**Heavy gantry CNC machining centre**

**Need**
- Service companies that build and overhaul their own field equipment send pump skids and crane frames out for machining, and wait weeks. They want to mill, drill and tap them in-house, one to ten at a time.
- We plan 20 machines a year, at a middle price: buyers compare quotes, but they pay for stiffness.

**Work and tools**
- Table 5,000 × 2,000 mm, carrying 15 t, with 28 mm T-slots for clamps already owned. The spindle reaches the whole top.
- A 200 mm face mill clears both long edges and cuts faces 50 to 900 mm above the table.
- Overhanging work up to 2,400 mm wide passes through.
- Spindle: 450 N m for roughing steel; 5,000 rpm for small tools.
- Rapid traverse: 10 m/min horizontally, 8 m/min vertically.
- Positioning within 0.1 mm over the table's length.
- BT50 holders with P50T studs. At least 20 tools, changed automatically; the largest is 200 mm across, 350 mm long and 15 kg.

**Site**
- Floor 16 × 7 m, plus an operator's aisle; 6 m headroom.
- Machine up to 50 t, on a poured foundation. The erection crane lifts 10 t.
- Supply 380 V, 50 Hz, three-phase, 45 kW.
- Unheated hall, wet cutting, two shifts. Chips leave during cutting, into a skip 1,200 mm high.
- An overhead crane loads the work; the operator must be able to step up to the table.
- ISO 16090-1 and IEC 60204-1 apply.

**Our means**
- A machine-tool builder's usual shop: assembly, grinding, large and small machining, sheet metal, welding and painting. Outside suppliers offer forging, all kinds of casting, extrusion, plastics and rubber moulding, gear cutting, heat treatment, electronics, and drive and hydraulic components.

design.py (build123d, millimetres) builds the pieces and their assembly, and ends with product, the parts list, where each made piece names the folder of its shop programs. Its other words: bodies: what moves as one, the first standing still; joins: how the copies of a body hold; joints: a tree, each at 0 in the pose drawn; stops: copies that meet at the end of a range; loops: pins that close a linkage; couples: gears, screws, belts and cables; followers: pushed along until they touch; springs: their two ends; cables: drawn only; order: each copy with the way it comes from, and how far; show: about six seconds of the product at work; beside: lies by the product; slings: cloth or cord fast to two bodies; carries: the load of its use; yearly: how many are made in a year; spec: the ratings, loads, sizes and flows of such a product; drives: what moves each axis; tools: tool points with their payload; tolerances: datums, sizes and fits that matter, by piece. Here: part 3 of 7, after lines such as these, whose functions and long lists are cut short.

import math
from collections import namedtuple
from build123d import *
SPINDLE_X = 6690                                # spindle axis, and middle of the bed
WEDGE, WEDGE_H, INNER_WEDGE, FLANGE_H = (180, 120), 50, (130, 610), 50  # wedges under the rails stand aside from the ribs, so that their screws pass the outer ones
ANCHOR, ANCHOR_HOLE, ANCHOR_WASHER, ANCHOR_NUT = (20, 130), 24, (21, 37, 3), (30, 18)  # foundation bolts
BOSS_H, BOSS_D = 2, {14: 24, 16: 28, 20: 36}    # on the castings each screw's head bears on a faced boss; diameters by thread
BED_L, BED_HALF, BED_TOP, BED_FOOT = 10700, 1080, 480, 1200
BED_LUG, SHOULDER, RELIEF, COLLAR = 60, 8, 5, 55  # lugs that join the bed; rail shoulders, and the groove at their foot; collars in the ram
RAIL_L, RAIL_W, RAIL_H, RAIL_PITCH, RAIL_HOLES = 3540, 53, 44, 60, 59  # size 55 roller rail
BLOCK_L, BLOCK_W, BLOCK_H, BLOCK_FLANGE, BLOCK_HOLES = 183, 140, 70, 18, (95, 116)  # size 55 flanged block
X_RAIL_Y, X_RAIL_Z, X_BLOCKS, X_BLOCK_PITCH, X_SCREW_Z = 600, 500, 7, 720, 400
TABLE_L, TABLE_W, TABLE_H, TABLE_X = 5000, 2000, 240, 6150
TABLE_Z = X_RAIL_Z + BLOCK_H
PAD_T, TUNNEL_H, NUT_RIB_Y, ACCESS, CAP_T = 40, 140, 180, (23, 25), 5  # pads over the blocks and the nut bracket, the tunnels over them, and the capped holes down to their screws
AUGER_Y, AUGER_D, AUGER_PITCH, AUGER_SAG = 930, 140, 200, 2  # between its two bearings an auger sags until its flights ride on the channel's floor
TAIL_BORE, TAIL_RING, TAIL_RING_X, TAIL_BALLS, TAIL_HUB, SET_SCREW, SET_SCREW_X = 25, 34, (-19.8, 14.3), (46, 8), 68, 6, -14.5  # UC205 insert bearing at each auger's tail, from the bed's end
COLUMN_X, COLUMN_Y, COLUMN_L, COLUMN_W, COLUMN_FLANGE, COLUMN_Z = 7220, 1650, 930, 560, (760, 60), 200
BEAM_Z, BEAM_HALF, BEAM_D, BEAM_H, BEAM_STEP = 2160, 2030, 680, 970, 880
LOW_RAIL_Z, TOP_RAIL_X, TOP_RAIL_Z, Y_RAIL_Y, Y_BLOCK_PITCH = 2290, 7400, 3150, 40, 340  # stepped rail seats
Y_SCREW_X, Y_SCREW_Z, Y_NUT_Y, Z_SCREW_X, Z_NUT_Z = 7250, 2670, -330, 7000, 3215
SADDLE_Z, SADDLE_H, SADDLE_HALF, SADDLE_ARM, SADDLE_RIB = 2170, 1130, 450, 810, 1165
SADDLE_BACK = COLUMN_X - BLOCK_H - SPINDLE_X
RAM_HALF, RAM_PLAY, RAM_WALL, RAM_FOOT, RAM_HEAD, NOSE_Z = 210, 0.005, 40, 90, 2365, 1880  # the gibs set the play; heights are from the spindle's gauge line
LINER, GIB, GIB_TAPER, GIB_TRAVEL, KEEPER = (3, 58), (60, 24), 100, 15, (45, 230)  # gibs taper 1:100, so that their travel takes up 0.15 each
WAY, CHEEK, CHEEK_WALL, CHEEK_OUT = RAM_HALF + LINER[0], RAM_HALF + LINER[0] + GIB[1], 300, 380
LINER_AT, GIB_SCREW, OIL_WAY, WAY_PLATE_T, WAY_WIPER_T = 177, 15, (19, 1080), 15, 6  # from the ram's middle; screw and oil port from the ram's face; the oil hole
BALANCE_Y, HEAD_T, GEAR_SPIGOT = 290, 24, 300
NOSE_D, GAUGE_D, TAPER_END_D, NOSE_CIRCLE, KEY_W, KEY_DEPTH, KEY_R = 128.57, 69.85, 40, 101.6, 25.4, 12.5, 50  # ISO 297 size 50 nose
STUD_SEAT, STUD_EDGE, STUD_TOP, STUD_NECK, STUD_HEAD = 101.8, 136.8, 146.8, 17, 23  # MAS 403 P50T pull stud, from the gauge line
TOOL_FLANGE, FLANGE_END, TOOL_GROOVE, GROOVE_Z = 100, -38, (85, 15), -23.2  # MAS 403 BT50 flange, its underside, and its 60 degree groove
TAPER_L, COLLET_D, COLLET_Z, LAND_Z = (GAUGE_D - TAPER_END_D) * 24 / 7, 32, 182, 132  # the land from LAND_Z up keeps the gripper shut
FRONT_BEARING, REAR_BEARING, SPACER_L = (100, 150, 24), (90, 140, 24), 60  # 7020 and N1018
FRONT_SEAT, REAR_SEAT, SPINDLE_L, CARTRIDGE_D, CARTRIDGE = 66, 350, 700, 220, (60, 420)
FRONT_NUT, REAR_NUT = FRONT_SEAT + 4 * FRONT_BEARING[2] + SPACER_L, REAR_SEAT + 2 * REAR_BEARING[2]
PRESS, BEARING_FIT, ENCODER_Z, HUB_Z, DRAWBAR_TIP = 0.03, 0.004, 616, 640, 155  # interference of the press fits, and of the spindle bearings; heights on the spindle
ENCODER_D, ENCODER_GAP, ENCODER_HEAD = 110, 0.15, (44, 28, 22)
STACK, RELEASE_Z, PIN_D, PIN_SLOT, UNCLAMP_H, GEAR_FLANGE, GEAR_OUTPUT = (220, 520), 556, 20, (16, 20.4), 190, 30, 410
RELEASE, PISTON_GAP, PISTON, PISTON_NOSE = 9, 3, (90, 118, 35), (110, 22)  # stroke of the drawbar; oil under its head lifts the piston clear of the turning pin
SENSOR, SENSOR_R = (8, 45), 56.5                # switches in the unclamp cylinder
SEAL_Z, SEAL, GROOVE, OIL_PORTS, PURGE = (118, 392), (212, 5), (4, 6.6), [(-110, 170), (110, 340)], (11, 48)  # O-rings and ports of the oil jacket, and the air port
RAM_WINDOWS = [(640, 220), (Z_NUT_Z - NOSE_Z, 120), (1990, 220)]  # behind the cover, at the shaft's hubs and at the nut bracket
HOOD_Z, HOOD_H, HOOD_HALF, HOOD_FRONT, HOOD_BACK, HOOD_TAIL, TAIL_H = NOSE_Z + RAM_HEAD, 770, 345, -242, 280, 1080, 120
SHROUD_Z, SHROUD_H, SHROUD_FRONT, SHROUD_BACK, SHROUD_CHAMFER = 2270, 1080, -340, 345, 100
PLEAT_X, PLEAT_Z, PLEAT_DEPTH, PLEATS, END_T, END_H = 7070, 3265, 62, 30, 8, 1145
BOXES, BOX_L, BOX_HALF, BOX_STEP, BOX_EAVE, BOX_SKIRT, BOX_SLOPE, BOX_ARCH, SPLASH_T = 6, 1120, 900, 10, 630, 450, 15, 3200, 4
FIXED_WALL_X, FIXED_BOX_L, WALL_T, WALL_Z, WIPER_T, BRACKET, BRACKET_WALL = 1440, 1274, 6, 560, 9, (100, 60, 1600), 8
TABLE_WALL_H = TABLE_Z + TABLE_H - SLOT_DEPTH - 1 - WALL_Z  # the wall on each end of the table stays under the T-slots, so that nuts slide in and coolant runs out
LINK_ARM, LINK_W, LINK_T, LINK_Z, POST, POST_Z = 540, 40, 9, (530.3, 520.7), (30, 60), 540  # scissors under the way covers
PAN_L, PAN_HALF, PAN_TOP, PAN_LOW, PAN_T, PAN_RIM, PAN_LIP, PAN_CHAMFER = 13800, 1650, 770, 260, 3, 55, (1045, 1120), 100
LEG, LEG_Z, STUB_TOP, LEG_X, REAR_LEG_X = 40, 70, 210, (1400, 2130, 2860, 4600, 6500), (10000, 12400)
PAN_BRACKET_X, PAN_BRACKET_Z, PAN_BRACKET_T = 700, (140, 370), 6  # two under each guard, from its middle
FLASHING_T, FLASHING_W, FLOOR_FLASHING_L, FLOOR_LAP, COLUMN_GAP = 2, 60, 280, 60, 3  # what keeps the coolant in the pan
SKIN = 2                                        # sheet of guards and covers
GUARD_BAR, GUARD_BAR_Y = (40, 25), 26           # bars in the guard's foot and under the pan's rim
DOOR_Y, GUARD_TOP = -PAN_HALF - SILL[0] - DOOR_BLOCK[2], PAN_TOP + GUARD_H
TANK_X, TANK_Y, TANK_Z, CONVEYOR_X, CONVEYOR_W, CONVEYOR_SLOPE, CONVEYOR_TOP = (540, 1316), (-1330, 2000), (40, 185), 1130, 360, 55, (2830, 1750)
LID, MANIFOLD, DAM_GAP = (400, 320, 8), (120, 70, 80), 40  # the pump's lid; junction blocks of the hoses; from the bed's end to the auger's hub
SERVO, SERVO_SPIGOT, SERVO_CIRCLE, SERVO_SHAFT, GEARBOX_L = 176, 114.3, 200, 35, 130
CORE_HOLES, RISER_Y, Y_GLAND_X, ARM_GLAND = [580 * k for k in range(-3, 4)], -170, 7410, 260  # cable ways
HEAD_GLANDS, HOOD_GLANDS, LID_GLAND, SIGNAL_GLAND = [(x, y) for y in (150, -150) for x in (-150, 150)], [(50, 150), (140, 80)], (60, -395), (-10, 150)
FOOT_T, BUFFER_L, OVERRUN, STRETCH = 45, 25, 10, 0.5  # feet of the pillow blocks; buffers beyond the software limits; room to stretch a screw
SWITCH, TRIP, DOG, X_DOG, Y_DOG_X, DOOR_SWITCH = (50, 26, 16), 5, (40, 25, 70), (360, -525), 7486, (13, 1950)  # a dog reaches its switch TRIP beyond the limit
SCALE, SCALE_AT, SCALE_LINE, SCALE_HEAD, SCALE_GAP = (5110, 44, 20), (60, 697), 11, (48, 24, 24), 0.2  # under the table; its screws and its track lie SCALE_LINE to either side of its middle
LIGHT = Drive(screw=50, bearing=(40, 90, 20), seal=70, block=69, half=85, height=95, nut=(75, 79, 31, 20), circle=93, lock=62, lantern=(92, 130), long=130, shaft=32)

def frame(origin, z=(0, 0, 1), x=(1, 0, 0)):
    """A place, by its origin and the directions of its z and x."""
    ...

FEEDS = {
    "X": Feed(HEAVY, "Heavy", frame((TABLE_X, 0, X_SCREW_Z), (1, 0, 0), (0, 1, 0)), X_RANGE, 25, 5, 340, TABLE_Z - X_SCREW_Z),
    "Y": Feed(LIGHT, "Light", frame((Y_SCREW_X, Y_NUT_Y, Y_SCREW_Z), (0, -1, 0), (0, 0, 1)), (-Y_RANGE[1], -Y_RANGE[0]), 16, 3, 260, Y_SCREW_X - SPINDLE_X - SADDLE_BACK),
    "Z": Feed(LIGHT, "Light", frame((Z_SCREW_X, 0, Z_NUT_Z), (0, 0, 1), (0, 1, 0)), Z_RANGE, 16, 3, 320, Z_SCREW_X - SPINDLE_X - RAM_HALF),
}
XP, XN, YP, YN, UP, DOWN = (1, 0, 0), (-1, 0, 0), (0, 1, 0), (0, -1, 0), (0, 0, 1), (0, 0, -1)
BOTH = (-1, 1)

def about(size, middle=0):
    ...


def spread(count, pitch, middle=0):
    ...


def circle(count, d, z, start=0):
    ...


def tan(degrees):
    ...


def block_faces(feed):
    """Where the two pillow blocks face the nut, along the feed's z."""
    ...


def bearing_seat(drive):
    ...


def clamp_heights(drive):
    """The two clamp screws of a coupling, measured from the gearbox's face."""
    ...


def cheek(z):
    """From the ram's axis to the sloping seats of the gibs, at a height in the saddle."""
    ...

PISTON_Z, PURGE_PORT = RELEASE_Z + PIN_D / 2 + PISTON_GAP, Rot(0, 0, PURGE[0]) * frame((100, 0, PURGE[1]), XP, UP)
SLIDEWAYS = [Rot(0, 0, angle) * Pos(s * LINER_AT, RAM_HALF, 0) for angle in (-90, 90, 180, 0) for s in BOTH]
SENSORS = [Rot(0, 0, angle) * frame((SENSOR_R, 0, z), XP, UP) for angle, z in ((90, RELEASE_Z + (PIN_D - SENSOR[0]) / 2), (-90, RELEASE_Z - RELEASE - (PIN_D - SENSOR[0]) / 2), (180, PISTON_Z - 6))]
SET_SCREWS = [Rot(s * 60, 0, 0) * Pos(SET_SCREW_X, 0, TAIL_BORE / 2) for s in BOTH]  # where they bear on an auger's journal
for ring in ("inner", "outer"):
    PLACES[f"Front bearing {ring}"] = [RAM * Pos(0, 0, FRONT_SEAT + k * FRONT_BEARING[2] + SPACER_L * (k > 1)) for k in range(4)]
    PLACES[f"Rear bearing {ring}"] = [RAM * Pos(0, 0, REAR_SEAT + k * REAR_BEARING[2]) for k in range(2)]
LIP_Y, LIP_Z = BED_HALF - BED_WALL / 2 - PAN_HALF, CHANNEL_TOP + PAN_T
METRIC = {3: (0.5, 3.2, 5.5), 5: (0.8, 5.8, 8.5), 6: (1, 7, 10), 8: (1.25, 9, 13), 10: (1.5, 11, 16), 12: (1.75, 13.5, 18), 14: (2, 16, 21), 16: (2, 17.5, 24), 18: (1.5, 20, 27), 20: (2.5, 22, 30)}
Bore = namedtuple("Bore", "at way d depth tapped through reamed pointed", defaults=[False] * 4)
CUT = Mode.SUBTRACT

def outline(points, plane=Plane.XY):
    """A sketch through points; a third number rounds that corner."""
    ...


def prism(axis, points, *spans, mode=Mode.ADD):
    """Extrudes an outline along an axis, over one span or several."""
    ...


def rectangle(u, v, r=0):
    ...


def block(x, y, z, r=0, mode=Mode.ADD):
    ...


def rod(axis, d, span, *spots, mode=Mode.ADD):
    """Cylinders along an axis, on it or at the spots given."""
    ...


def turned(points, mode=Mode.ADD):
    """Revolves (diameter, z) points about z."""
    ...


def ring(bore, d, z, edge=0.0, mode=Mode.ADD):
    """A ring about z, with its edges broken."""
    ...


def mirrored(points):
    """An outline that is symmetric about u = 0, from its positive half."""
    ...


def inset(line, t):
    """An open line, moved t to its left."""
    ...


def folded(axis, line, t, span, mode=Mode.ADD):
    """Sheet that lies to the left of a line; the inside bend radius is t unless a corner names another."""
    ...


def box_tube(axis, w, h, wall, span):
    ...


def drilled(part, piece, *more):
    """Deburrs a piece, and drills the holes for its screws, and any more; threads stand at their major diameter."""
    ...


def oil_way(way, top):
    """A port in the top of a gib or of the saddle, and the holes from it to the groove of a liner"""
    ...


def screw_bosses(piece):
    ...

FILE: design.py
def make_saddle():
    """Wraps the ram on three sides; an arm reaches over the beam's upper rail, and a tower carries the Z drive"""
    seat, arm = Z_SCREW_X + LIGHT.height - SPINDLE_X, TOP_RAIL_Z + BLOCK_H - SADDLE_Z
    tower = Z_NUT_Z + block_faces(FEEDS["Z"])[1] + LIGHT.block + 5 - SADDLE_Z
    half = [(SADDLE_BACK, SADDLE_HALF), (WAY, SADDLE_HALF), (WAY, CHEEK_WALL, 15), (110, CHEEK_WALL, 10), (110, CHEEK_OUT, 20), (-110, CHEEK_OUT, 20), (-110, CHEEK_WALL, 10),
            (-190, CHEEK_WALL, 10), (-190, CHEEK_OUT), (-CHEEK_WALL, CHEEK_OUT), (-CHEEK_WALL, WAY), (-75, WAY), (-75, CHEEK_OUT - 35, 20), (75, CHEEK_OUT - 35, 20), (75, WAY),
            (WAY, WAY), (WAY, 130), (seat, 130)]
    with BuildPart() as part:
        prism("z", half + [(p[0], -p[1], *p[2:]) for p in reversed(half)], (0, SADDLE_H))
        prism("y", [(-cheek(0), 0), (-cheek(SADDLE_H), SADDLE_H), (-CHEEK_WALL, SADDLE_H), (-CHEEK_WALL, 0)], about(2 * CHEEK_OUT), mode=CUT)  # keepers and cheeks slope like the gibs
        block((SADDLE_BACK, SADDLE_ARM), about(2 * SADDLE_HALF), (arm, arm + 50))
        for s in BOTH:
            prism("x", [(s * cheek(0), 0), (s * cheek(SADDLE_H), SADDLE_H), (s * WAY, SADDLE_H), (s * WAY, 0)], (-CHEEK_WALL, WAY), mode=CUT)
            block((WAY - 5, WAY + 7), (s * (CHEEK - 7), s * (CHEEK + 17)), (0, SADDLE_H), 3, CUT)
            block((255, SADDLE_BACK - PAD_T), (s * 175, s * 415), (0, SADDLE_H), 15, CUT)
            prism("x", rectangle(about(36, s * BLOCK_HOLES[0] / 2), about(BLOCK_HOLES[1] + 36, LOW_RAIL_Z - SADDLE_Z), 15), (seat, SADDLE_BACK - PAD_T + BOSS_H), mode=CUT)
            block((SADDLE_BACK, SADDLE_ARM), (s * (SADDLE_HALF - 30), s * SADDLE_HALF), (arm, SADDLE_RIB))
        block((seat, seat + 55), about(260), (SADDLE_H, tower))
        prism("y", [(SADDLE_BACK, arm), (SADDLE_ARM, arm), (SADDLE_ARM, SADDLE_RIB), (620, SADDLE_RIB), (SADDLE_BACK, tower)], about(44))
        rod("y", RELIEF, about(2 * SADDLE_HALF), (SADDLE_BACK, arm), mode=CUT)
        screw_bosses("Saddle")
        return drilled(part, "Saddle", *(bore for way in SLIDEWAYS[:2] for bore in oil_way(way, SADDLE_H)))


def make_ram():
    """Square tube with hardened and ground ways; two collars in its foot take the spindle cartridge, and the room between them is its oil jacket."""
    inside, upper = about(2 * (RAM_HALF - RAM_WALL)), CARTRIDGE[1] - COLLAR
    with BuildPart() as part:
        block(about(2 * (RAM_HALF - RAM_PLAY)), about(2 * (RAM_HALF - RAM_PLAY)), (RAM_FOOT, RAM_HEAD))
        prism("z", rectangle(inside, inside, 40), (RAM_FOOT + COLLAR, upper), (CARTRIDGE[1], RAM_HEAD), mode=CUT)
        turned([(0, RAM_FOOT), (CARTRIDGE_D + 8, RAM_FOOT), (CARTRIDGE_D, RAM_FOOT + 4), (CARTRIDGE_D, upper - 20), (CARTRIDGE_D + 8, upper - 20), (CARTRIDGE_D + 8, upper),
                (CARTRIDGE_D, upper + 4), (CARTRIDGE_D, CARTRIDGE[1]), (0, CARTRIDGE[1])], CUT)
        for z, high in RAM_WINDOWS:
            prism("x", rectangle(about(160), about(high, z), 30), (-RAM_HALF, RAM_WALL - RAM_HALF), mode=CUT)
        screw_bosses("Ram")
        return drilled(part, "Ram", *(Bore((RAM_HALF - RAM_PLAY, y, z), XN, 18, RAM_WALL - 4, True) for y, z in OIL_PORTS))


# ---------------------------------------------------------------- guides
def rail_section(w, h, play=0.0):
    waist = w / 2 - h / 7 + play
    return mirrored([(w / 2 + play, 0), (w / 2 + play, h * 0.3), (waist, h * 0.45), (waist, h * 0.6 - play), (w / 2 + play, h * 0.75 - play), (w / 2 + play, h * 0.9), (w / 2 - h / 10, h + play)])


def make_rail():
    with BuildPart() as part:
        prism("x", rail_section(RAIL_W, RAIL_H), about(RAIL_L))
        return drilled(part, "Rail")


def make_block(piece):
    with BuildPart() as part:
        block(about(BLOCK_L), about(96), (10, BLOCK_H - 3), 6)
        block(about(BLOCK_L - 50), about(BLOCK_W), (BLOCK_H - BLOCK_FLANGE, BLOCK_H))
        prism("x", rail_section(RAIL_W, RAIL_H, 0.04), about(BLOCK_L), mode=CUT)
        return drilled(part, piece)


def make_keeper():
    with BuildPart() as part:
        block(about(KEEPER[0]), about(KEEPER[1]), about(SADDLE_H - 10))
        return drilled(part, "Keeper")


def make_gib():
    ends = (GIB_TRAVEL, SADDLE_H - GIB_TRAVEL)
    with BuildPart() as part:
        prism("x", [*((LINER[0], z) for z in ends), *((cheek(z) - RAM_HALF, z) for z in reversed(ends))], about(GIB[0]))
        return drilled(part, "Gib", *oil_way(Location(), ends[1]))


def make_way_liner():
    zigzag = [(OIL_WAY[0] * (-1) ** k, OIL_WAY[1] - 100 * k) for k in range(11)]
    with BuildPart() as part:  # bonded on by its steel back, then scraped to the ram and grooved for oil
        prism("y", rectangle(about(LINER[1]), (GIB_TRAVEL, SADDLE_H - GIB_TRAVEL), 5), (0, LINER[0]))
        prism("y", inset(zigzag, 2) + inset(zigzag, -2)[::-1], (0, 1), mode=CUT)
        rod("y", 6, (0, LINER[0]), OIL_WAY, mode=CUT)
    return part.part


def round_the_ram(gap, *outside):
    """Outline of a plate round one side of the ram and its two corners, from the middle of that side."""
    inner, end = RAM_HALF + gap, LINER_AT - GIB[0] / 2
    return [(x, y - RAM_HALF, *r) for x, y, *r in mirrored([(inner, inner), (inner, end), (outside[0][0], end, 4), *outside])]


def beside_ways(aside):
    """Points of such a plate over the four ways that it spans."""
    points = ((way * Pos(aside, GIB_SCREW, 0)).position for way in SLIDEWAYS)
    return [(p.X, p.Y - RAM_HALF) for p in points if p.Y > 0]


def make_way_plate():
    with BuildPart() as part:  # carries the gibs' screws and a wiper
        prism("z", round_the_ram(2, (262, 295, 10), (120, 295, 10), (120, 245, 5)), (0, WAY_PLATE_T))
        return drilled(part, "Way plate", *(Bore((*at, WAY_PLATE_T), DOWN, 11, WAY_PLATE_T) for at in beside_ways(OIL_WAY[0])))


def make_way_wiper():
    with BuildPart() as part:  # drawn free: the ram presses its lip in by 0.3
        prism("z", round_the_ram(-0.3, (256, 243, 10)), (0, WAY_WIPER_T))
        rod("z", 16, (0, WAY_WIPER_T), *beside_ways(0), mode=CUT)
        rod("z", 11, (0, WAY_WIPER_T), *beside_ways(OIL_WAY[0]), mode=CUT)
        return drilled(part, "Way wiper")


def make_oil_distributor():
    with BuildPart() as part:
        block(about(90), about(24), (0, 20), 2)
        rod("z", 10, (20, 26), *((x, 0) for x in spread(4, 16)))
        return drilled(part, "Oil distributor")


def make_levelling_wedge():
    with BuildPart() as part:
        block(about(WEDGE[0]), about(WEDGE[1]), (0, WEDGE_H), 8)
        rod("z", ANCHOR_HOLE, (0, WEDGE_H), mode=CUT)
    return part.part


def make_inner_wedge():
    reach = BED_FOOT - INNER_WEDGE[1]
    with BuildPart() as part:  # under the rail's wall; its screw is turned from beside the bed
        block(about(WEDGE[0]), about(WEDGE[1]), (0, WEDGE_H), 8)
        rod("y", 16, (0, reach), (0, WEDGE_H / 2))
        prism("y", [(x, WEDGE_H / 2 + z) for x, z, _ in circle(6, 27, 0)], (reach, reach + 20))
    return part.part


def make_foundation_bolt():
    with BuildPart() as part:  # its shank, which is grouted into the foundation, is drawn down to the floor
        turned([(0, 0), (ANCHOR[0], 0), (ANCHOR[0], ANCHOR[1] - 1), (ANCHOR[0] - 2, ANCHOR[1]), (0, ANCHOR[1])])
    return part.part


def make_cap(hole):
    with BuildPart() as part:  # pressed in flush
        turned([(0, -CAP_T), (hole - 1, -CAP_T), (hole + PRESS, 0.5 - CAP_T), (hole + PRESS, 0), (0, 0)])
    return part.part


# ---------------------------------------------------------------- feed drives
def pillow(half, top, foot_half, base, sense=1):
    """Outline of a block with a foot on each side, its seat at y = -base (or +base)."""
    half_line = [(foot_half, -base), (foot_half, FOOT_T - base), (half, FOOT_T - base, 8.5), (half, top, 30)]
    return mirrored([(p[0], sense * p[1], *p[2:]) for p in half_line])


def fixture_holes(half, top, thick):
    """Four holes by which a block is screwed down for boring; a thick one is drilled from both sides."""
    ends = [(top, DOWN), (top - thick, UP)][:1 + (thick > 100)]
    return [Bore((a * (half - 16), b * half / 2, z), way, 8.5, thick / len(ends)) for z, way in ends for a in BOTH for b in BOTH]


def make_pillow_block(size, d):
    seat, od = bearing_seat(d), d.bearing[1]
    with BuildPart() as part:
        prism("z", pillow(d.half, d.half, d.half + 42, d.height), (0, d.block))
        turned([(0, 0), (d.seal + 2, 0), (d.seal, 1), (d.seal, seat), (od, seat), (od, d.block - 1), (od + 2, d.block), (0, d.block)], CUT)
        return drilled(part, f"{size} pillow block", *fixture_holes(d.half, d.block, d.block))


def make_nut_bracket(axis):
    feed = FEEDS[axis]
    d, (bore, thick, _, _) = feed.drive, feed.drive.nut
    half, wing = d.half - 10, NUT_RIB_Y + 25
    outlines = {"X": mirrored([(wing, feed.reach), (wing, feed.reach - FOOT_T, 10), (half, -half, 30)]), "Y": pillow(half, half, half + 42, feed.reach, -1), "Z": mirrored([(half, feed.reach), (half, -half, 30)])}
    with BuildPart() as part:
        prism("z", outlines[axis], about(thick))
        turned([(0, -thick / 2), (bore + 2, -thick / 2), (bore, 1 - thick / 2), (bore, thick / 2 - 1), (bore + 2, thick / 2), (0, thick / 2)], CUT)
        return drilled(part, f"{axis} nut bracket", *fixture_holes(half, thick / 2, thick))


def flanged(d):
    """Outside of a cap or lantern, from its spigot, which clamps the outer rings, round its flange."""
    spigot = d.bearing[1] - 0.06
    return [(spigot - 12, -6), (spigot - 2, -6), (spigot, -5), (spigot, 0.2), (2 * d.half - 2, 0.2), (2 * d.half - 2, 13), (2 * d.half - 4, 14)]


def make_bearing_cap(size, d):
    room = d.bearing[1] - 12.06
    with BuildPart() as part:
        turned(flanged(d) + [(d.lantern[1] - 20, 14), (d.lantern[1] - 20, 31), (d.lantern[1] - 22, 32), (0, 32), (0, 25), (room, 25)])
        return drilled(part, f"{size} bearing cap")


def make_lantern(size, d):
    bore, outside = d.lantern
    with BuildPart() as part:
        turned(flanged(d) + [(outside, 14), (outside, d.long - 1), (outside - 2, d.long), (bore + 2, d.long), (bore, d.long - 1), (bore, 14), (d.bearing[1] - 12.06, 14)])
        keys = [Bore((0, outside / 2, d.long + z), YN, 22, (outside - bore) / 2 + 3) for z in clamp_heights(d)]  # reach the coupling's clamp screws
        return drilled(part, f"{size} lantern", *keys)

def make_bearing(size, outer):
    bore, od, wide = size
    inner, shoulder, balls = bore + (od - bore) * 0.3, od - (od - bore) * 0.28, od - (od - bore) * 0.16
    ridge = lambda play, land: [(land, 0), (land, wide / 4 - play), (balls + 2 * play, wide / 4 - play), (balls + 2 * play, wide * 3 / 4 + play), (land, wide * 3 / 4 + play), (land, wide)]
    with BuildPart() as part:
        turned(ridge(0.03, shoulder) + [(od - 2, wide), (od, wide - 1), (od, 1), (od - 2, 0)] if outer else ridge(0, inner) + [(bore + 2, wide), (bore, wide - 1), (bore, 1), (bore + 2, 0)])
    return part.part


def make_lock_nut(bore, od):
    with BuildPart() as part:
        ring(bore, od, (0, 24), 1)
        with PolarLocations(od / 2, 4):
            Box(6, 8, 48, mode=CUT)
    return part.part


def make_ring(bore, od, z):
    with BuildPart() as part:
        ring(bore, od, z, 0.8)
    return part.part


def screw_ends(axis):
    """Where the bearing journals begin, at the far end and at the motor's."""
    far, near = block_faces(FEEDS[axis])
    return far - bearing_seat(FEEDS[axis].drive), near + bearing_seat(FEEDS[axis].drive)


def make_ball_screw(axis):
    d = FEEDS[axis].drive
    (far, near), journal, held = screw_ends(axis), d.bearing[0], 2 * d.bearing[2] + 26
    end = near - bearing_seat(d) + d.block + d.long / 2 - 5
    with BuildPart() as part:  # the far shoulder stands clear of its bearings, so that the lock nut there stretches the screw
        turned([(0, far - held), (journal - 2, far - held), (journal, far - held + 1), (journal, far + STRETCH), (d.screw, far + STRETCH), (d.screw, near), (journal, near),
                (journal, near + held), (d.shaft, near + held), (d.shaft, end - 1), (d.shaft - 2, end), (0, end)])
    return part.part


def make_ball_nut(axis):
    d = FEEDS[axis].drive
    od, seat, tail, flange = d.nut
    with BuildPart() as part:
        ring(d.screw + 0.06, od - 0.04, (-seat / 2 - tail, seat / 2 + 1), 1)
        ring(d.screw + 0.06, d.circle + 25, (seat / 2, seat / 2 + flange), 0.5)
        return drilled(part, f"{axis} nut")


def make_coupling(size, d):
    start, end, od = 28 - d.long, -10, d.lantern[0] - 12
    with BuildPart() as part:
        ring(d.shaft, od, (start, end), 1)
        for z in spread(4, 7, (start + end) / 2):
            ring(od - 16, od, about(3, z), mode=CUT)
        for z in clamp_heights(d):  # each hub is slit
            block((0, od), about(2), about(30, z), mode=CUT)
        return drilled(part, f"{size} coupling")


def gear_rooms(d, play=0.0):
    """Outlines of a feed gearbox's output (shaft and planet carrier) and input (hub); the sun stands in the carrier."""
    output = [(0, 5 - d.long / 2), (d.shaft + 2 * play, 5 - d.long / 2), (d.shaft + 2 * play, 14 - play), (84 + 2 * play, 14 - play), (84 + 2 * play, 44 + play), (0, 44 + play)]
    hub = [(0, 45 - play), (66 + 2 * play, 45 - play), (66 + 2 * play, 60 + play), (56 + 2 * play, 60 + play), (56 + 2 * play, GEARBOX_L - 5), (0, GEARBOX_L - 5)]
    return output, hub


def make_gearbox(size, d):
    with BuildPart() as part:
        rod("z", SERVO - 8, (0, GEARBOX_L - 30))
        block(about(SERVO), about(SERVO), (GEARBOX_L - 36, GEARBOX_L), 6)
        rod("z", d.lantern[0] - 0.04, (-8, 0))
        rod("z", SERVO_SPIGOT, (GEARBOX_L - 5, GEARBOX_L), mode=CUT)
        rod("z", 60, (43, 46), mode=CUT)
        for room in gear_rooms(d, 0.04):
            turned(room, CUT)
        return drilled(part, f"{size} gearbox")


def make_gearbox_shaft(d, end):
    with BuildPart() as part:
        turned(gear_rooms(d)[end])
        if end:
            rod("z", SERVO_SHAFT, (GEARBOX_L - 72, GEARBOX_L), mode=CUT)
        rod("z", 30 - 0.2 * end, (20 + end, 45), mode=Mode.ADD if end else CUT)
    return part.part


def rotor(shaft, out, core, long, play=0.0):
    gap = 20 * play
    return [(0, -out), (shaft + 2 * play, -out), (shaft + 2 * play, 40 - play), (core + gap, 40 - play), (core + gap, long - 80 + play), (shaft + 2 * play, long - 80 + play), (shaft + 2 * play, long - 30 + play), (0, long - 30 + play)]


def make_servo(axis):
    long = FEEDS[axis].motor
    with BuildPart() as part:
        block(about(SERVO), about(SERVO), (0, 18), 6)
        prism("z", [p[:2] for p in circle(8, 186, 0, 22.5)], (18, long - 45))
        turned([(0, long - 45), (150, long - 45), (150, long - 8), (134, long), (0, long)])  # encoder cap
        rod("z", SERVO_SPIGOT - 0.04, (-3, 0))
        rod("x", 44, (70, 122), (0, long - 85))  # power socket
        rod("x", 26, (60, 105), (0, long - 24))  # encoder socket
        turned(rotor(SERVO_SHAFT, 70, 110, long, 0.04), CUT)
        return drilled(part, f"{axis} motor")


def make_rotor(shaft, out, core, long):
    with BuildPart() as part:
        turned(rotor(shaft, out, core, long))
    return part.part


def make_table_scale():
    long, wide, deep = SCALE
    with BuildPart() as part:  # behind the table it is thinner, and passes below the walls of the way cover
        block(about(long), about(wide), (-deep, 0))
        block((TABLE_L / 2 - SCALE_AT[0] - 5, long / 2), about(wide), (WALL_Z - 3 - TABLE_Z, 0), mode=CUT)
        return drilled(part, "Table scale")


def make_scale_head():
    with BuildPart() as part:
        block(about(SCALE_HEAD[0]), about(SCALE_HEAD[1]), (0, SCALE_HEAD[2] - SCALE_GAP))
        return drilled(part, "Scale head")


def make_switch(piece):
    with BuildPart() as part:
        block(about(SWITCH[0]), about(SWITCH[1]), (0, SWITCH[2]), 3)
        return drilled(part, piece)


# ---------------------------------------------------------------- ram and spindle
def make_ram_cover():
    with BuildPart() as part:
        prism("x", rectangle(about(290), (0, RAM_HEAD - RAM_FOOT - 2), 5), (-SKIN, 0))
        return drilled(part, "Ram cover")


def make_head_plate():
    half = HOOD_HALF - SKIN
    with BuildPart() as part:  # its bore centres the gearbox; it is clocked true to the spindle, then dowelled
        prism("z", [(HOOD_FRONT + SKIN + 2, -half, 24), (RAM_HALF - 3, -half, 10), (RAM_HALF - 3, half, 10), (HOOD_FRONT + SKIN + 2, half, 24)], (0, HEAD_T))
        rod("z", GEAR_SPIGOT, (0, HEAD_T), mode=CUT)
        return drilled(part, "Head plate", *(Bore((x, y, HEAD_T), DOWN, 20, HEAD_T) for x, y in HEAD_GLANDS))


def make_balance_cylinder():
    with BuildPart() as part:
        block(about(220), about(84), (0, 22), 10)
        rod("z", 70, (30 - SADDLE_H, 42))
        rod("z", 40.06, (45 - SADDLE_H, 42), mode=CUT)
        return drilled(part, "Balance cylinder")


def make_balance_plunger():
    with BuildPart() as part:
        rod("z", 40, (-1130, 0))
        return drilled(part, "Balance plunger")


def spindle_outside(stock=0.0):
    """(diameter, z) from the nose up; stock is left on the ground seats."""
    front, rear, s = FRONT_BEARING[0], REAR_BEARING[0], 2 * stock + BEARING_FIT
    return [(NOSE_D - 2, 0), (NOSE_D, 1), (NOSE_D, 42), (116, 42), (116, FRONT_SEAT), (front + s, FRONT_SEAT), (front + s, FRONT_NUT - 2), (front, FRONT_NUT - 1), (front, FRONT_NUT + 27), (96, FRONT_NUT + 29), (96, REAR_SEAT),
            (rear + s, REAR_SEAT), (rear + s, REAR_NUT - 2), (rear, REAR_NUT - 1), (rear, REAR_NUT + 25), (rear - 4, REAR_NUT + 27), (80, REAR_NUT + 27), (80, ENCODER_Z), (70, ENCODER_Z), (70, SPINDLE_L - 1), (68, SPINDLE_L)]


def spindle_inside(stock=0.0):
    """(diameter, z) from the top down: spring room, the drawbar's guide, the gripper's land, the room where it opens, and the taper."""
    return [(54, SPINDLE_L), (50, SPINDLE_L - 3.5), (50, STACK[0]), (25, STACK[0]), (25, COLLET_Z), (COLLET_D - 2 * stock, COLLET_Z), (COLLET_D - 2 * stock, LAND_Z + stock), (TAPER_END_D, LAND_Z - 4),
            (TAPER_END_D, TAPER_L - 2 * stock * 24 / 7), (GAUGE_D - 2 * stock, 0)]


def make_spindle_shaft():
    with BuildPart() as part:
        turned(spindle_outside() + spindle_inside())
        block(about(NOSE_D), about(KEY_W), (0, KEY_DEPTH), mode=CUT)
        with BuildSketch(Plane.XZ) as slot:
            with Locations((0, RELEASE_Z + PIN_SLOT[0] / 2 - RELEASE)):
                SlotCenterToCenter(PIN_SLOT[0], PIN_SLOT[1], rotation=90)
        extrude(slot.sketch, 50, both=True, mode=CUT)
        return drilled(part, "Spindle shaft", *(Bore(at, UP, 16, 24, True) for at in circle(4, NOSE_CIRCLE, 0, 45)))


def make_cartridge():
    (low, high), fit, front, rear = CARTRIDGE, CARTRIDGE_D - 0.04, FRONT_BEARING[1], REAR_BEARING[1]
    with BuildPart() as part:  # the waist is the oil jacket
        turned([(front + 2, low), (278, low), (280, low + 1), (280, RAM_FOOT), (fit, RAM_FOOT), (fit, RAM_FOOT + 70), (fit - 6, RAM_FOOT + 82), (fit - 6, high - 72), (fit, high - 60), (fit, high - 2), (fit - 4, high),
                (rear + 2, high), (rear, high - 1), (rear, REAR_SEAT), (132, REAR_SEAT), (132, FRONT_NUT), (front, FRONT_NUT), (front, low + 1)])
        drilled(part, "Cartridge")
        for z in SEAL_Z:  # the O-rings are squeezed by a fifth
            ring(CARTRIDGE_D - 2 * GROOVE[0], CARTRIDGE_D, about(GROOVE[1], z), mode=CUT)
    return part.part


def make_jacket_seal():
    with BuildPart() as part:
        Torus(sum(SEAL) / 2, SEAL[1] / 2)
    return part.part


def make_oil_elbow():
    with BuildPart() as part:
        rod("z", 18, (-12, 0))
        prism("z", [p[:2] for p in circle(6, 27, 0)], (0, 34))
        rod("x", 16, (0, 40), (0, 20))
        rod("z", 9, (-12, 26), mode=CUT)
        rod("x", 8, (0, 40), (0, 20), mode=CUT)
    return part.part


def make_fitting(d):
    with BuildPart() as part:
        turned([(2.5, -5), (5, -5), (5, 0), (d, 0), (d, 18), (2.5, 18)])
    return part.part


def make_coolant_bar():
    with BuildPart() as part:
        block(about(40), about(200), (-28, 0), 4)
        rod("x", 16, (0, 34), (-80, -14))
        for s in BOTH:  # nozzles, aimed at the cutter
            with Locations(frame((0, s * 75, -16), (-0.45, -s * 0.17, -0.88), (0.88, 0, -0.45)) * Pos(0, 0, 32)):
                Cone(9, 4, 64)
        return drilled(part, "Coolant bar")


def make_manifold():
    with BuildPart() as part:
        block(about(MANIFOLD[0]), about(MANIFOLD[1]), (0, MANIFOLD[2]), 3)
        return drilled(part, "Manifold")


def make_nose_cap():
    face, spigot = CARTRIDGE[0] - 24, FRONT_BEARING[1] - 0.06
    with BuildPart() as part:  # its bore makes a labyrinth with the nose, which air keeps dry
        turned([(NOSE_D + 1, face), (196, face), (200, face + 2), (200, CARTRIDGE[0] - 0.2), (spigot, CARTRIDGE[0] - 0.2), (spigot, FRONT_SEAT - 1), (spigot - 2, FRONT_SEAT),
                (138, FRONT_SEAT), (138, FRONT_SEAT - 2), (117, FRONT_SEAT - 2), (117, 43), (NOSE_D + 1, 43)])
        port = Plane(PURGE_PORT)
        return drilled(part, "Nose cap", Bore(port.origin, -port.z_dir, 5, 7, True), Bore(port.origin, -port.z_dir, 4, 41.6))


def make_spacer(piece, bore, od):
    with BuildPart() as part:  # the two are ground to one length, which sets the preload
        ring(bore, od, (0, SPACER_L), 0.5)
        return drilled(part, piece)


def make_drawbar():
    with BuildPart() as part:
        turned([(0, DRAWBAR_TIP), (14, DRAWBAR_TIP), (16, DRAWBAR_TIP + 1), (16, COLLET_Z - 2), (24.9, COLLET_Z - 2), (24.9, STACK[1]), (49.9, STACK[1]), (49.9, RELEASE_Z + PIN_D - 1), (47.9, RELEASE_Z + PIN_D), (0, RELEASE_Z + PIN_D)])
        return drilled(part, "Drawbar", Bore((0, 25, RELEASE_Z), YN, PIN_D, 50, through=True, reamed=True))


def make_release_pin():
    with BuildPart() as part:
        turned([(0, -55), (PIN_D - 2, -55), (PIN_D + PRESS, -53), (PIN_D + PRESS, 53), (PIN_D - 2, 55), (0, 55)])
    return part.part


def make_spring_stack():
    discs, high = 22, STACK[1] - STACK[0]
    with BuildPart() as part:
        turned([(26, 0), *((49 - 8 * (k % 2), high * k / discs) for k in range(discs + 1)), (26, high)])
    return part.part


def make_gripper():
    with BuildPart() as part:
        top, land = COLLET_Z - 2, COLLET_D - 0.1
        turned([(24, LAND_Z - 2), (21.6, STUD_EDGE - 3), (21.6, STUD_EDGE - 0.7), (STUD_HEAD, STUD_EDGE), (STUD_HEAD, DRAWBAR_TIP), (16, DRAWBAR_TIP), (16, top - 6), (18, top - 5), (18, top), (land, top), (land, top - 8), (27, top - 10),
                (27, LAND_Z + 10), (land, LAND_Z + 7), (land, LAND_Z + 1), (29, LAND_Z - 2)])
        for angle in (0, 60, 120):  # six fingers hook behind the head of the pull stud, and can spread only when their lugs have left the land
            with Locations(Pos(0, 0, LAND_Z + 7) * Rot(0, 0, angle)):
                Box(TAPER_END_D, 1.5, 36, mode=CUT)
    return part.part


def make_drive_key():
    with BuildPart() as part:
        block(about(24), about(KEY_W - 0.04), (KEY_DEPTH - 25, KEY_DEPTH))
        return drilled(part, "Drive key")


def tool_groove(z, play=0.0):
    """(diameter, z) up through the groove of a holder's flange, or round it with some play."""
    root, half = TOOL_GROOVE[0] + 2 * play, lambda d: TOOL_GROOVE[1] / 2 - (TOOL_FLANGE - d) / 2 * tan(30) - play / 4
    return [(d, z + s * half(d)) for s in BOTH for d in (TOOL_FLANGE + 2 * play, root)[::-s]]


def make_face_mill():
    with BuildPart() as part:  # BT50 arbor with its pull stud and a 200 mm cutter
        turned([(0, -182), (120, -182), (130, -188), (196, -188), (200, -160), (150, -128), (80, -128), (80, FLANGE_END), (TOOL_FLANGE, FLANGE_END), *tool_groove(GROOVE_Z), (TOOL_FLANGE, -3),
                (GAUGE_D, -3), (GAUGE_D, 0), (GAUGE_D - STUD_SEAT * 7 / 24, STUD_SEAT), (38, STUD_SEAT), (38, STUD_SEAT + 10), (STUD_NECK, STUD_SEAT + 10), (STUD_NECK, STUD_EDGE - 3),
                (STUD_HEAD, STUD_EDGE), (STUD_HEAD, STUD_TOP - 2), (STUD_HEAD - 4, STUD_TOP), (0, STUD_TOP)])
        for s in BOTH:
            block((s * 35.5, s * 60), about(KEY_W + 0.3), (FLANGE_END, 0), mode=CUT)
        with Locations((0, 0, -176)), PolarLocations(92, 12):
            Box(30, 20, 30, mode=CUT)
    return part.part


def make_unclamp_cylinder():
    (bore, head, high), (nose, nose_l), lip = PISTON, PISTON_NOSE, PISTON_Z - CARTRIDGE[1]
    floor, rings, spigot = lip + nose_l - RELEASE - PISTON_GAP - 0.04, REAR_NUT - CARTRIDGE[1], REAR_BEARING[1] - 0.06
    with BuildPart() as part:  # its spigot clamps the outer rings of the rear bearings
        turned([(130, rings), (spigot - 2, rings), (spigot, rings + 1), (spigot, 0.2), (204, 0.2), (204, UNCLAMP_H), (bore - 6, UNCLAMP_H), (bore - 6, lip), (bore - 0.08, lip), (bore - 0.08, lip + high),
                (head + 0.08, lip + high), (head + 0.08, floor), (nose + 0.08, floor), (nose + 0.08, lip), (130, lip)])
        for sensor in SENSORS:
            with Locations(Pos(0, 0, -CARTRIDGE[1]) * sensor * Pos(0, 0, 25)):
                Cylinder(SENSOR[0] / 2, 50, mode=CUT)
        return drilled(part, "Unclamp cylinder")


def make_unclamp_piston():
    (bore, head, high), (nose, nose_l) = PISTON, PISTON_NOSE
    with BuildPart() as part:
        turned([(bore, 0), (nose, 0), (nose, nose_l), (head, nose_l), (head, high), (bore, high)])
    return part.part


def make_drawbar_switch():
    with BuildPart() as part:
        rod("z", SENSOR[0], (0, SENSOR[1]))
    return part.part


def make_junction_box():
    with BuildPart() as part:
        block(about(120), about(50), (0, 20), 4)
        rod("z", 14, (20, 32), *((x, 0) for x in spread(4, 22)))
        return drilled(part, "Junction box")


def make_encoder_head():
    with BuildPart() as part:
        block(about(ENCODER_HEAD[0]), about(ENCODER_HEAD[1]), (0, ENCODER_HEAD[2]), 3)
        return drilled(part, "Encoder head")


def make_drive_shaft():
    long = RAM_HEAD + HEAD_T - GEAR_OUTPUT + 70 - HUB_Z
    with BuildPart() as part:
        turned([(70 - PRESS, 1), (72, 0), (110, 0), (110, 70), (130, 70), (130, 100), (80, 100), (80, long - 110), (130, long - 110), (130, long - 80), (110, long - 80), (110, long), (55 - PRESS, long),
                (55 - PRESS, long - 75), (0, long - 75), (0, long - 110), (72, long - 110), (72, 100), (0, 100), (0, 62), (70 - PRESS, 62)])
    return part.part


def two_speed_rooms(play=0.0):
    output = [(0, -GEAR_OUTPUT), (55 + 2 * play, -GEAR_OUTPUT), (55 + 2 * play, -240 - play), (200 + 2 * play, -240 - play), (200 + 2 * play, -140 + play), (0, -140 + play)]
    hub = [(0, -139 - play), (110 + 2 * play, -139 - play), (110 + 2 * play, -100 + play), (90 + 2 * play, -100 + play), (90 + 2 * play, GEAR_FLANGE - 6), (0, GEAR_FLANGE - 6)]
    return output, hub


def make_spindle_gearbox():
    with BuildPart() as part:
        turned([(0, -330), (160, -330), (160, -290), (GEAR_SPIGOT - 4, -270), (GEAR_SPIGOT - 4, -24), (GEAR_SPIGOT - 0.03, -20), (GEAR_SPIGOT - 0.03, 0),
                (380, 0), (380, GEAR_FLANGE), (250, GEAR_FLANGE), (250, GEAR_FLANGE - 6), (0, GEAR_FLANGE - 6)])
        rod("y", 22, (165, 200), (-70, GEAR_FLANGE / 2))  # socket of the shift actuator and the range switches
        rod("z", 100, (-141, -138), mode=CUT)
        for room in two_speed_rooms(0.04):
            turned(room, CUT)
        return drilled(part, "Spindle gearbox")


def make_spindle_gearbox_shaft(end):
    with BuildPart() as part:
        turned(two_speed_rooms()[end])
        if end:
            rod("z", 48, (GEAR_FLANGE - 112, GEAR_FLANGE), mode=CUT)
        rod("z", 70 - 0.2 * end, (end - 220, -139), mode=Mode.ADD if end else CUT)  # the sun, in the carrier
    return part.part


def make_spindle_motor():
    with BuildPart() as part:
        block(about(290), about(290), (0, 20), 10)
        prism("z", [p[:2] for p in circle(8, 310, 0, 22.5)], (20, 580))
        rod("z", 280, (580, 660))  # fan cowl
        rod("z", 249.96, (-5, 0))
        block(about(180), (140, 220), (330, 520), 8)  # terminal box
        turned(rotor(48, 110, 170, 580, 0.04), CUT)
        return drilled(part, "Spindle motor")


# ---------------------------------------------------------------- covers of ram, saddle and beam
def make_hood():
    with BuildPart() as part:
        folded("z", [(HOOD_TAIL - 2 * SKIN, HOOD_HALF), (HOOD_FRONT, HOOD_HALF, 20), (HOOD_FRONT, -HOOD_HALF, 20), (HOOD_TAIL - 2 * SKIN, -HOOD_HALF)], SKIN, (0, HOOD_H - SKIN))
        prism("y", rectangle((HOOD_BACK, HOOD_TAIL + 50), (-50, HOOD_H - TAIL_H), 10), about(2 * HOOD_HALF), mode=CUT)
        rod("y", 60, (HOOD_HALF - SKIN, HOOD_HALF), *HOOD_GLANDS, mode=CUT)
        rod("y", 20, (HOOD_HALF - SKIN, HOOD_HALF), SIGNAL_GLAND, mode=CUT)
        return drilled(part, "Hood")


def make_hood_roof():
    with BuildPart() as part:
        folded("y", [(HOOD_TAIL, -TAIL_H), (HOOD_TAIL, 0), (HOOD_FRONT, 0)], SKIN, about(2 * HOOD_HALF))
        fillet(part.edges().filter_by(Axis.Z).group_by(Axis.X)[0], 22)
        return drilled(part, "Hood roof")


def make_tube(piece, axis, w, h, wall, span, *holes):
    """A length of rectangular tube."""
    with BuildPart() as part:
        box_tube(axis, w, h, wall, span)
        return drilled(part, piece, *holes)


def shroud_line():
    side = SADDLE_HALF + SKIN
    half = [(SHROUD_BACK, side), (SHROUD_FRONT + SHROUD_CHAMFER, side), (SHROUD_FRONT, side - SHROUD_CHAMFER)]
    return half + [(x, -y) for x, y in reversed(half)]


def make_saddle_cover():
    with BuildPart() as part:
        folded("z", shroud_line(), SKIN, (0, SHROUD_H - SKIN))
        return drilled(part, "Saddle cover")


def make_saddle_lid():
    with BuildPart() as part:
        prism("z", shroud_line(), (-SKIN, 0))
        block((-RAM_HALF - 15, SHROUD_BACK + 50), about(2 * HOOD_HALF), (-SKIN, 0), 10, CUT)
        rod("z", 20, (-SKIN, 0), LID_GLAND, mode=CUT)
        return drilled(part, "Saddle lid")


def make_bellows():
    """Pleats over the front and the top of the beam, between two end frames."""
    long, low, back = BEAM_HALF - SADDLE_HALF, SADDLE_Z - PLEAT_Z, 430
    angle = lambda outer, inner: [(outer, low), (inner, low), (inner, -inner), (back, -inner), (back, -outer), (outer, -outer)]
    with BuildPart() as part:
        folds = [outline(angle(PLEAT_DEPTH * (1 - k % 2) - 4 * (1 - k % 2), PLEAT_DEPTH * (1 - k % 2) + 4 * (k % 2)), Plane.XZ.offset(long / 2 - 4 - (long - 8) * k / (2 * PLEATS))) for k in range(2 * PLEATS + 1)]
        loft([fold.face() for fold in folds], ruled=True)
        prism("y", angle(-30, PLEAT_DEPTH), (-long / 2, 4 - long / 2), (long / 2 - 4, long / 2))
        return drilled(part, "Bellows")


def make_end_plate(piece, front, sense):
    with BuildPart() as part:
        prism("y", rectangle((front - COLUMN_X, BEAM_D), (0, END_H), 10), (0, sense * END_T))
        if sense < 0:
            prism("y", rectangle(about(196, Y_SCREW_X - COLUMN_X), about(236, Y_SCREW_Z - BEAM_Z + 18), 10), (0, -END_T), mode=CUT)
            rod("y", 38, (0, -END_T), (Y_GLAND_X - COLUMN_X, Y_SCREW_Z - BEAM_Z), mode=CUT)
        return drilled(part, piece)


def make_motor_cover():
    half = [(-SKIN, 195), (-SKIN, 155), (-260, 155)]
    with BuildPart() as part:
        folded("x", half + [(y, -z) for y, z in reversed(half)], SKIN, about(300))
        return drilled(part, "Motor cover")


def make_plate(piece, axis, points, span, *openings):
    """A flat plate, with round openings (diameter, u, v)."""
    with BuildPart() as part:
        prism(axis, points, span)
        for d, *spot in openings:
            rod(axis, d, span, tuple(spot), mode=CUT)
        return drilled(part, piece)


def make_bar(piece, x, y, z, *holes):
    """A length of flat or square bar."""
    with BuildPart() as part:
        block(x, y, z)
        return drilled(part, piece, *holes)


# ---------------------------------------------------------------- telescopic way covers
def arch(k, low=BOX_SKIRT, inside=0.0):
    """The outside of box k (0 is the smallest and stands still), or a line that far inside it."""
    less = (BOXES - 1 - k) * BOX_STEP + inside
    eave, bend = BOX_EAVE - WALL_Z, max(SKIN - inside, 0) or 2.5
    line = inset([(BOX_HALF, low - WALL_Z), (BOX_HALF, eave), (0, eave + BOX_HALF * tan(BOX_SLOPE)), (-BOX_HALF, eave), (-BOX_HALF, low - WALL_Z)], less)
    return [line[0], (*line[1], bend), (*line[2], BOX_ARCH - less), (*line[3], bend), line[4]]


def box_skin(k, low=BOX_SKIRT):
    """The outer face of box k, as an outline."""
    return [(*p[:2], p[2] + SKIN) if len(p) > 2 else p for p in arch(k, low)]


def make_cover_box(k):
    with BuildPart() as part:
        folded("x", arch(k), SKIN, (-(BOX_L if k else FIXED_BOX_L), -WALL_T * (k == BOXES - 1)))
        return drilled(part, f"Cover box {k + 1}")


def make_cover_wall(k):
    inner = [(*p[:2], p[2] + SKIN * (p[2] > 10)) if len(p) > 2 else p for p in arch(k, WALL_Z, SKIN)]
    with BuildPart() as part:
        prism("x", inner if k < BOXES - 1 else rectangle(about(TABLE_W), (0, TABLE_WALL_H), 10), (-WALL_T, 0))
        return drilled(part, f"Cover wall {k + 1}")


def make_wiper(k):
    lip = [(*p[:2], p[2] + SKIN * (p[2] > 10) - WIPER_T * (p[2] > 10)) if len(p) > 2 else p for p in arch(k, inside=SKIN)]
    with BuildPart() as part:  # drawn free: the next box presses it in by 1
        folded("x", lip, WIPER_T, (-BOX_L - 8, 12 - BOX_L))
    return part.part


def make_splash_plate():
    with BuildPart() as part:
        prism("x", rectangle(about(2 * BOX_HALF), (BOX_EAVE - WALL_Z + 4, 460)), (0, SPLASH_T))
        prism("x", box_skin(BOXES - 1), (0, SPLASH_T), mode=CUT)
        return drilled(part, "Splash plate")


def make_cover_shoe():
    with BuildPart() as part:  # rides on the rail's crown
        block((-30, 0), about(72), (X_RAIL_Z + RAIL_H - 10 - WALL_Z, 30))
        block((-30, 0), about(RAIL_W + 0.3), (-40, X_RAIL_Z + RAIL_H + 0.04 - WALL_Z), mode=CUT)
        return drilled(part, "Cover shoe")


def make_link(piece, back, ahead):
    """A scissor link: plain holes in the middle and at the back, a thread at the end ahead"""
    with BuildPart() as part:
        with BuildSketch() as bar:
            with Locations((LINK_ARM * (ahead - back) / 2, 0)):
                SlotCenterToCenter(LINK_ARM * (ahead + back), LINK_W)
        extrude(bar.sketch, LINK_T)
        plain = [Bore((-LINK_ARM * k, 0, LINK_T), DOWN, 10, LINK_T, through=True, reamed=True) for k in range(back + 1)]
        return drilled(part, piece, *plain, *[Bore((LINK_ARM, 0, LINK_T), DOWN, 8, LINK_T, True)] * ahead)


def make_shoulder_screw(long):
    with BuildPart() as part:  # ISO 7379
        turned([(0, -13), (8, -13), (8, 0), (9.92, 0), (9.92, long), (16, long), (16, long + 7), (0, long + 7)])
        with BuildSketch(Plane.XY.offset(long + 7)) as socket:
            RegularPolygon(2.5, 6, major_radius=False)
        extrude(socket.sketch, -4, mode=CUT)
    return part.part


# ---------------------------------------------------------------- chips and coolant
def make_auger():
    """Half flights, slanted in turn, are welded along its shaft"""
    slant = math.degrees(math.atan(AUGER_PITCH / 2 / AUGER_D))
    with BuildPart(mode=Mode.PRIVATE) as flight:
        rod("z", AUGER_D, about(AUGER_PITCH))
        with Locations(Rot(0, -slant, 0) * Pos(0, AUGER_D / 2 + 1, 0)):
            Box(2 * AUGER_D, AUGER_D, 6, mode=Mode.INTERSECT)
    with BuildPart() as part:
        tip, shoulder = -BED_L - 25, 20 - BED_L
        turned([(0, tip), (TAIL_BORE - 2, tip), (TAIL_BORE, tip + 1), (TAIL_BORE, shoulder, 2), (42, shoulder), (42, -DAM_GAP - 65), (0, -DAM_GAP - 65)])
        block(about(52), about(52), (-DAM_GAP - 65, -DAM_GAP), 12)
        rod("z", 30, (-DAM_GAP - 60, -DAM_GAP), mode=CUT)
        add([flight.part.moved(Pos(0, 0, 80 - BED_L + k * AUGER_PITCH / 2) * Rot(0, 0, 180 * k)) for k in range(2 * (BED_L - 200) // AUGER_PITCH)])
        return drilled(part, "Auger", Bore((0, 26, -DAM_GAP - 30), YN, METRIC[12][1], 15))


def make_auger_tail_bearing():
    with BuildPart() as part:
        prism("x", [(-36, -36, 30), (150, -40, 8), (150, 40, 8), (-36, 36, 30)], (-10, 0))
        rod("x", TAIL_HUB, (0, 12))
        rod("x", TAIL_RING + 1, (-10, 12), mode=CUT)
        rod("x", TAIL_BALLS[0] + 0.06, about(TAIL_BALLS[1] + 0.06), mode=CUT)
        return drilled(part, "Auger tail bearing")


def make_auger_tail_bearing_inner():
    with BuildPart() as part:
        rod("x", TAIL_RING, TAIL_RING_X)
        rod("x", TAIL_BORE, TAIL_RING_X, mode=CUT)
        chamfer(part.edges().filter_by(GeomType.CIRCLE), 0.8)
        rod("x", TAIL_BALLS[0], about(TAIL_BALLS[1]))
        rod("x", TAIL_BORE, TAIL_RING_X, mode=CUT)
        with Locations(*SET_SCREWS):
            Cylinder(SET_SCREW / 2, 2 * SET_SCREW, mode=CUT)
    return part.part


def make_auger_motor():
    with BuildPart() as part:
        block(about(200), (-175, 90), (0, 12), 10)
        block(about(150), (-90, 85), (12, 130), 15)
        rod("z", 140, (130, 330))
        turned(rotor(30, 1, 80, 330, 0.04), CUT)
        return drilled(part, "Auger motor")


def make_auger_motor_shaft():
    with BuildPart() as part:
        turned(rotor(30, DAM_GAP + 55, 80, 330))
        return drilled(part, "Auger motor shaft")


def pan_line(top=PAN_TOP):
    """Skirt, rim, apron and the lip that lies on the bed; y is 0 on the skirt."""
    lip = [(y - PAN_HALF, LIP_Z) for y in reversed(PAN_LIP)]
    if top < PAN_TOP:
        return [(lip[0][0] + (top - LIP_Z) * (-PAN_RIM - lip[0][0]) / (PAN_TOP - LIP_Z), top), *lip]
    return [(0, PAN_LOW), (0, PAN_TOP), (-PAN_RIM, PAN_TOP), *lip]


def make_pan_side(piece, long, hand=0, top=PAN_TOP):
    """hand: 1 or -1 for the two sections at a pan's end, whose skirts are cut back under the end wall."""
    start = PAN_T * abs(hand) - long / 2
    with BuildPart() as part:
        folded("x", [(-y, z) for y, z in reversed(pan_line(top))] if hand < 0 else pan_line(top), PAN_T, (start, long / 2))
        if hand:
            prism("y", [(start, PAN_LOW), (start + PAN_CHAMFER + 3, PAN_LOW), (start, PAN_LOW + PAN_CHAMFER + 3)], about(2 * PAN_T), mode=CUT)
        return drilled(part, piece)


def make_pan_bracket():
    (low, high), reach, top = PAN_BRACKET_Z, PAN_HALF - PAN_T - BED_HALF, PAN_TOP - PAN_T - GUARD_BAR[1]
    with BuildPart() as part:  # ties the bar under a guard to the bed's wall
        folded("z", [(0, reach), (0, 0, 8), (70, 0)], PAN_BRACKET_T, (low, top))
        prism("x", [(0, low), (50, low), (reach, top - 140), (reach, top), (reach - 65, top), (50, high), (0, high)], (0, 70), mode=Mode.INTERSECT)
        return drilled(part, "Pan bracket")


def make_flashing(between=0):
    """Sticks over a seam of the pan; or over the seams on both sides of a column, with its edges drawn free, into the column"""
    _, _, rim, *lip = pan_line()
    with BuildPart() as part:
        folded("x", [*reversed(lip), (*rim, 2 * PAN_T), (-2 * PAN_T, PAN_TOP)], FLASHING_T, about(between + FLASHING_W))
        if between:
            face = COLUMN_Y - COLUMN_W / 2 - PAN_HALF
            block(about(between - 1), (face + 0.5, 0), (0, GUARD_TOP), mode=CUT)
            block(about(between - FLASHING_W), (-PAN_HALF, face - FLASHING_W / 2), (0, GUARD_TOP), mode=CUT)
    return part.part


def make_pan_end(piece, hand):
    with BuildPart() as part:  # longer than the brake, so the wall is welded from two halves
        folded("y", [(PAN_RIM, PAN_TOP), (0, PAN_TOP), (0, PAN_LOW + PAN_CHAMFER), (PAN_CHAMFER, PAN_LOW)], PAN_T, (0, hand * PAN_HALF))
        block((0, PAN_RIM), (hand * (PAN_HALF - 70), hand * PAN_HALF), (PAN_TOP - 2 * PAN_T - 2, PAN_TOP), mode=CUT)
        return drilled(part, piece)


def make_leg(piece, top):
    return make_bar(piece, about(LEG), about(LEG), (0, top - LEG_Z), Bore((0, 0, 0), UP, 16, 48, True))


def make_levelling_foot():
    with BuildPart() as part:
        turned([(0, 0), (70, 0), (70, 6), (28, 16), (28, 30), (16, 30), (16, LEG_Z + 34), (0, LEG_Z + 34)])
    return part.part


def make_tank_half():
    (x0, x1), end, high, t = about(TANK_X[1] - TANK_X[0]), (TANK_Y[1] - TANK_Y[0]) / 2, TANK_Z[1] - TANK_Z[0], PAN_T
    with BuildPart() as part:  # the corners and the seam between the halves are welded tight
        folded("y", [(x0, high), (x0, 0), (x1, 0), (x1, high)], t, (0, end - 2 * t))
        folded("x", [(0, 0), (end, 0), (end, high)], t, (x0 + 2 * t, x1 - 2 * t))
        return drilled(part, "Tank half")


def make_chip_conveyor():
    floor, deep, wide = TANK_Z[0] + PAN_T, 135, about(CONVEYOR_W - 4)
    y, z, start = CONVEYOR_TOP[0], CONVEYOR_TOP[1] - floor, TANK_Y[0] + 30
    rise = lambda height: y - (z - height) / tan(CONVEYOR_SLOPE)
    with BuildPart() as part:
        prism("x", [(start, 0), (rise(0) + 190, 0), (rise(z - 160) + 190, z - 160), (y + 250, z - 160), (y + 250, z - 320), (y + 560, z - 320), (y + 560, z - 60), (y + 500, z),
                    (y, z), (rise(deep), deep), (start, deep)], wide)
        block(about(CONVEYOR_W - 40), (start + 20, BED_HALF + 200), (deep - 45, deep), mode=CUT)  # open over the belt
        prism("x", rectangle((y + 270, y + 540), (z - 320, z - 120)), about(CONVEYOR_W - 20), mode=CUT)  # discharge
        rod("x", 14, about(CONVEYOR_W - 40), *((v, deep - 45) for v in spread(20, 125, 0)))  # hinges of the belt
        rod("x", 90, about(CONVEYOR_W + 30), (y + 400, z - 110))  # head bearings
        for s in BOTH:  # legs
            block(about(40, s * (CONVEYOR_W / 2 - 22)), about(40, rise(900) + 60), (-floor, 800))
        return drilled(part, "Chip conveyor")


def make_conveyor_motor():
    with BuildPart() as part:
        block((-30, 150), about(180), (0, 8), 8)
        block((10, 110), about(120), (8, 190), 15)
        rod("x", 125, (-170, 10), (0, 125))
        block((-120, -40), about(70), (180, 205), 5)
        prism("x", [(-70, 8), (70, 8), (70, 200, 60), (-70, 200, 60)], (142, 170))  # chain guard
        return drilled(part, "Conveyor motor")

def make_coolant_pump():
    with BuildPart() as part:
        turned([(0, -135), (150, -135), (150, -75), (80, -55), (80, 0), (220, 0), (220, 12), (150, 12), (150, 250), (130, 270), (0, 270)])
        rod("y", 40, (0, 115), (0, 40))  # outlet
        return drilled(part, "Coolant pump")
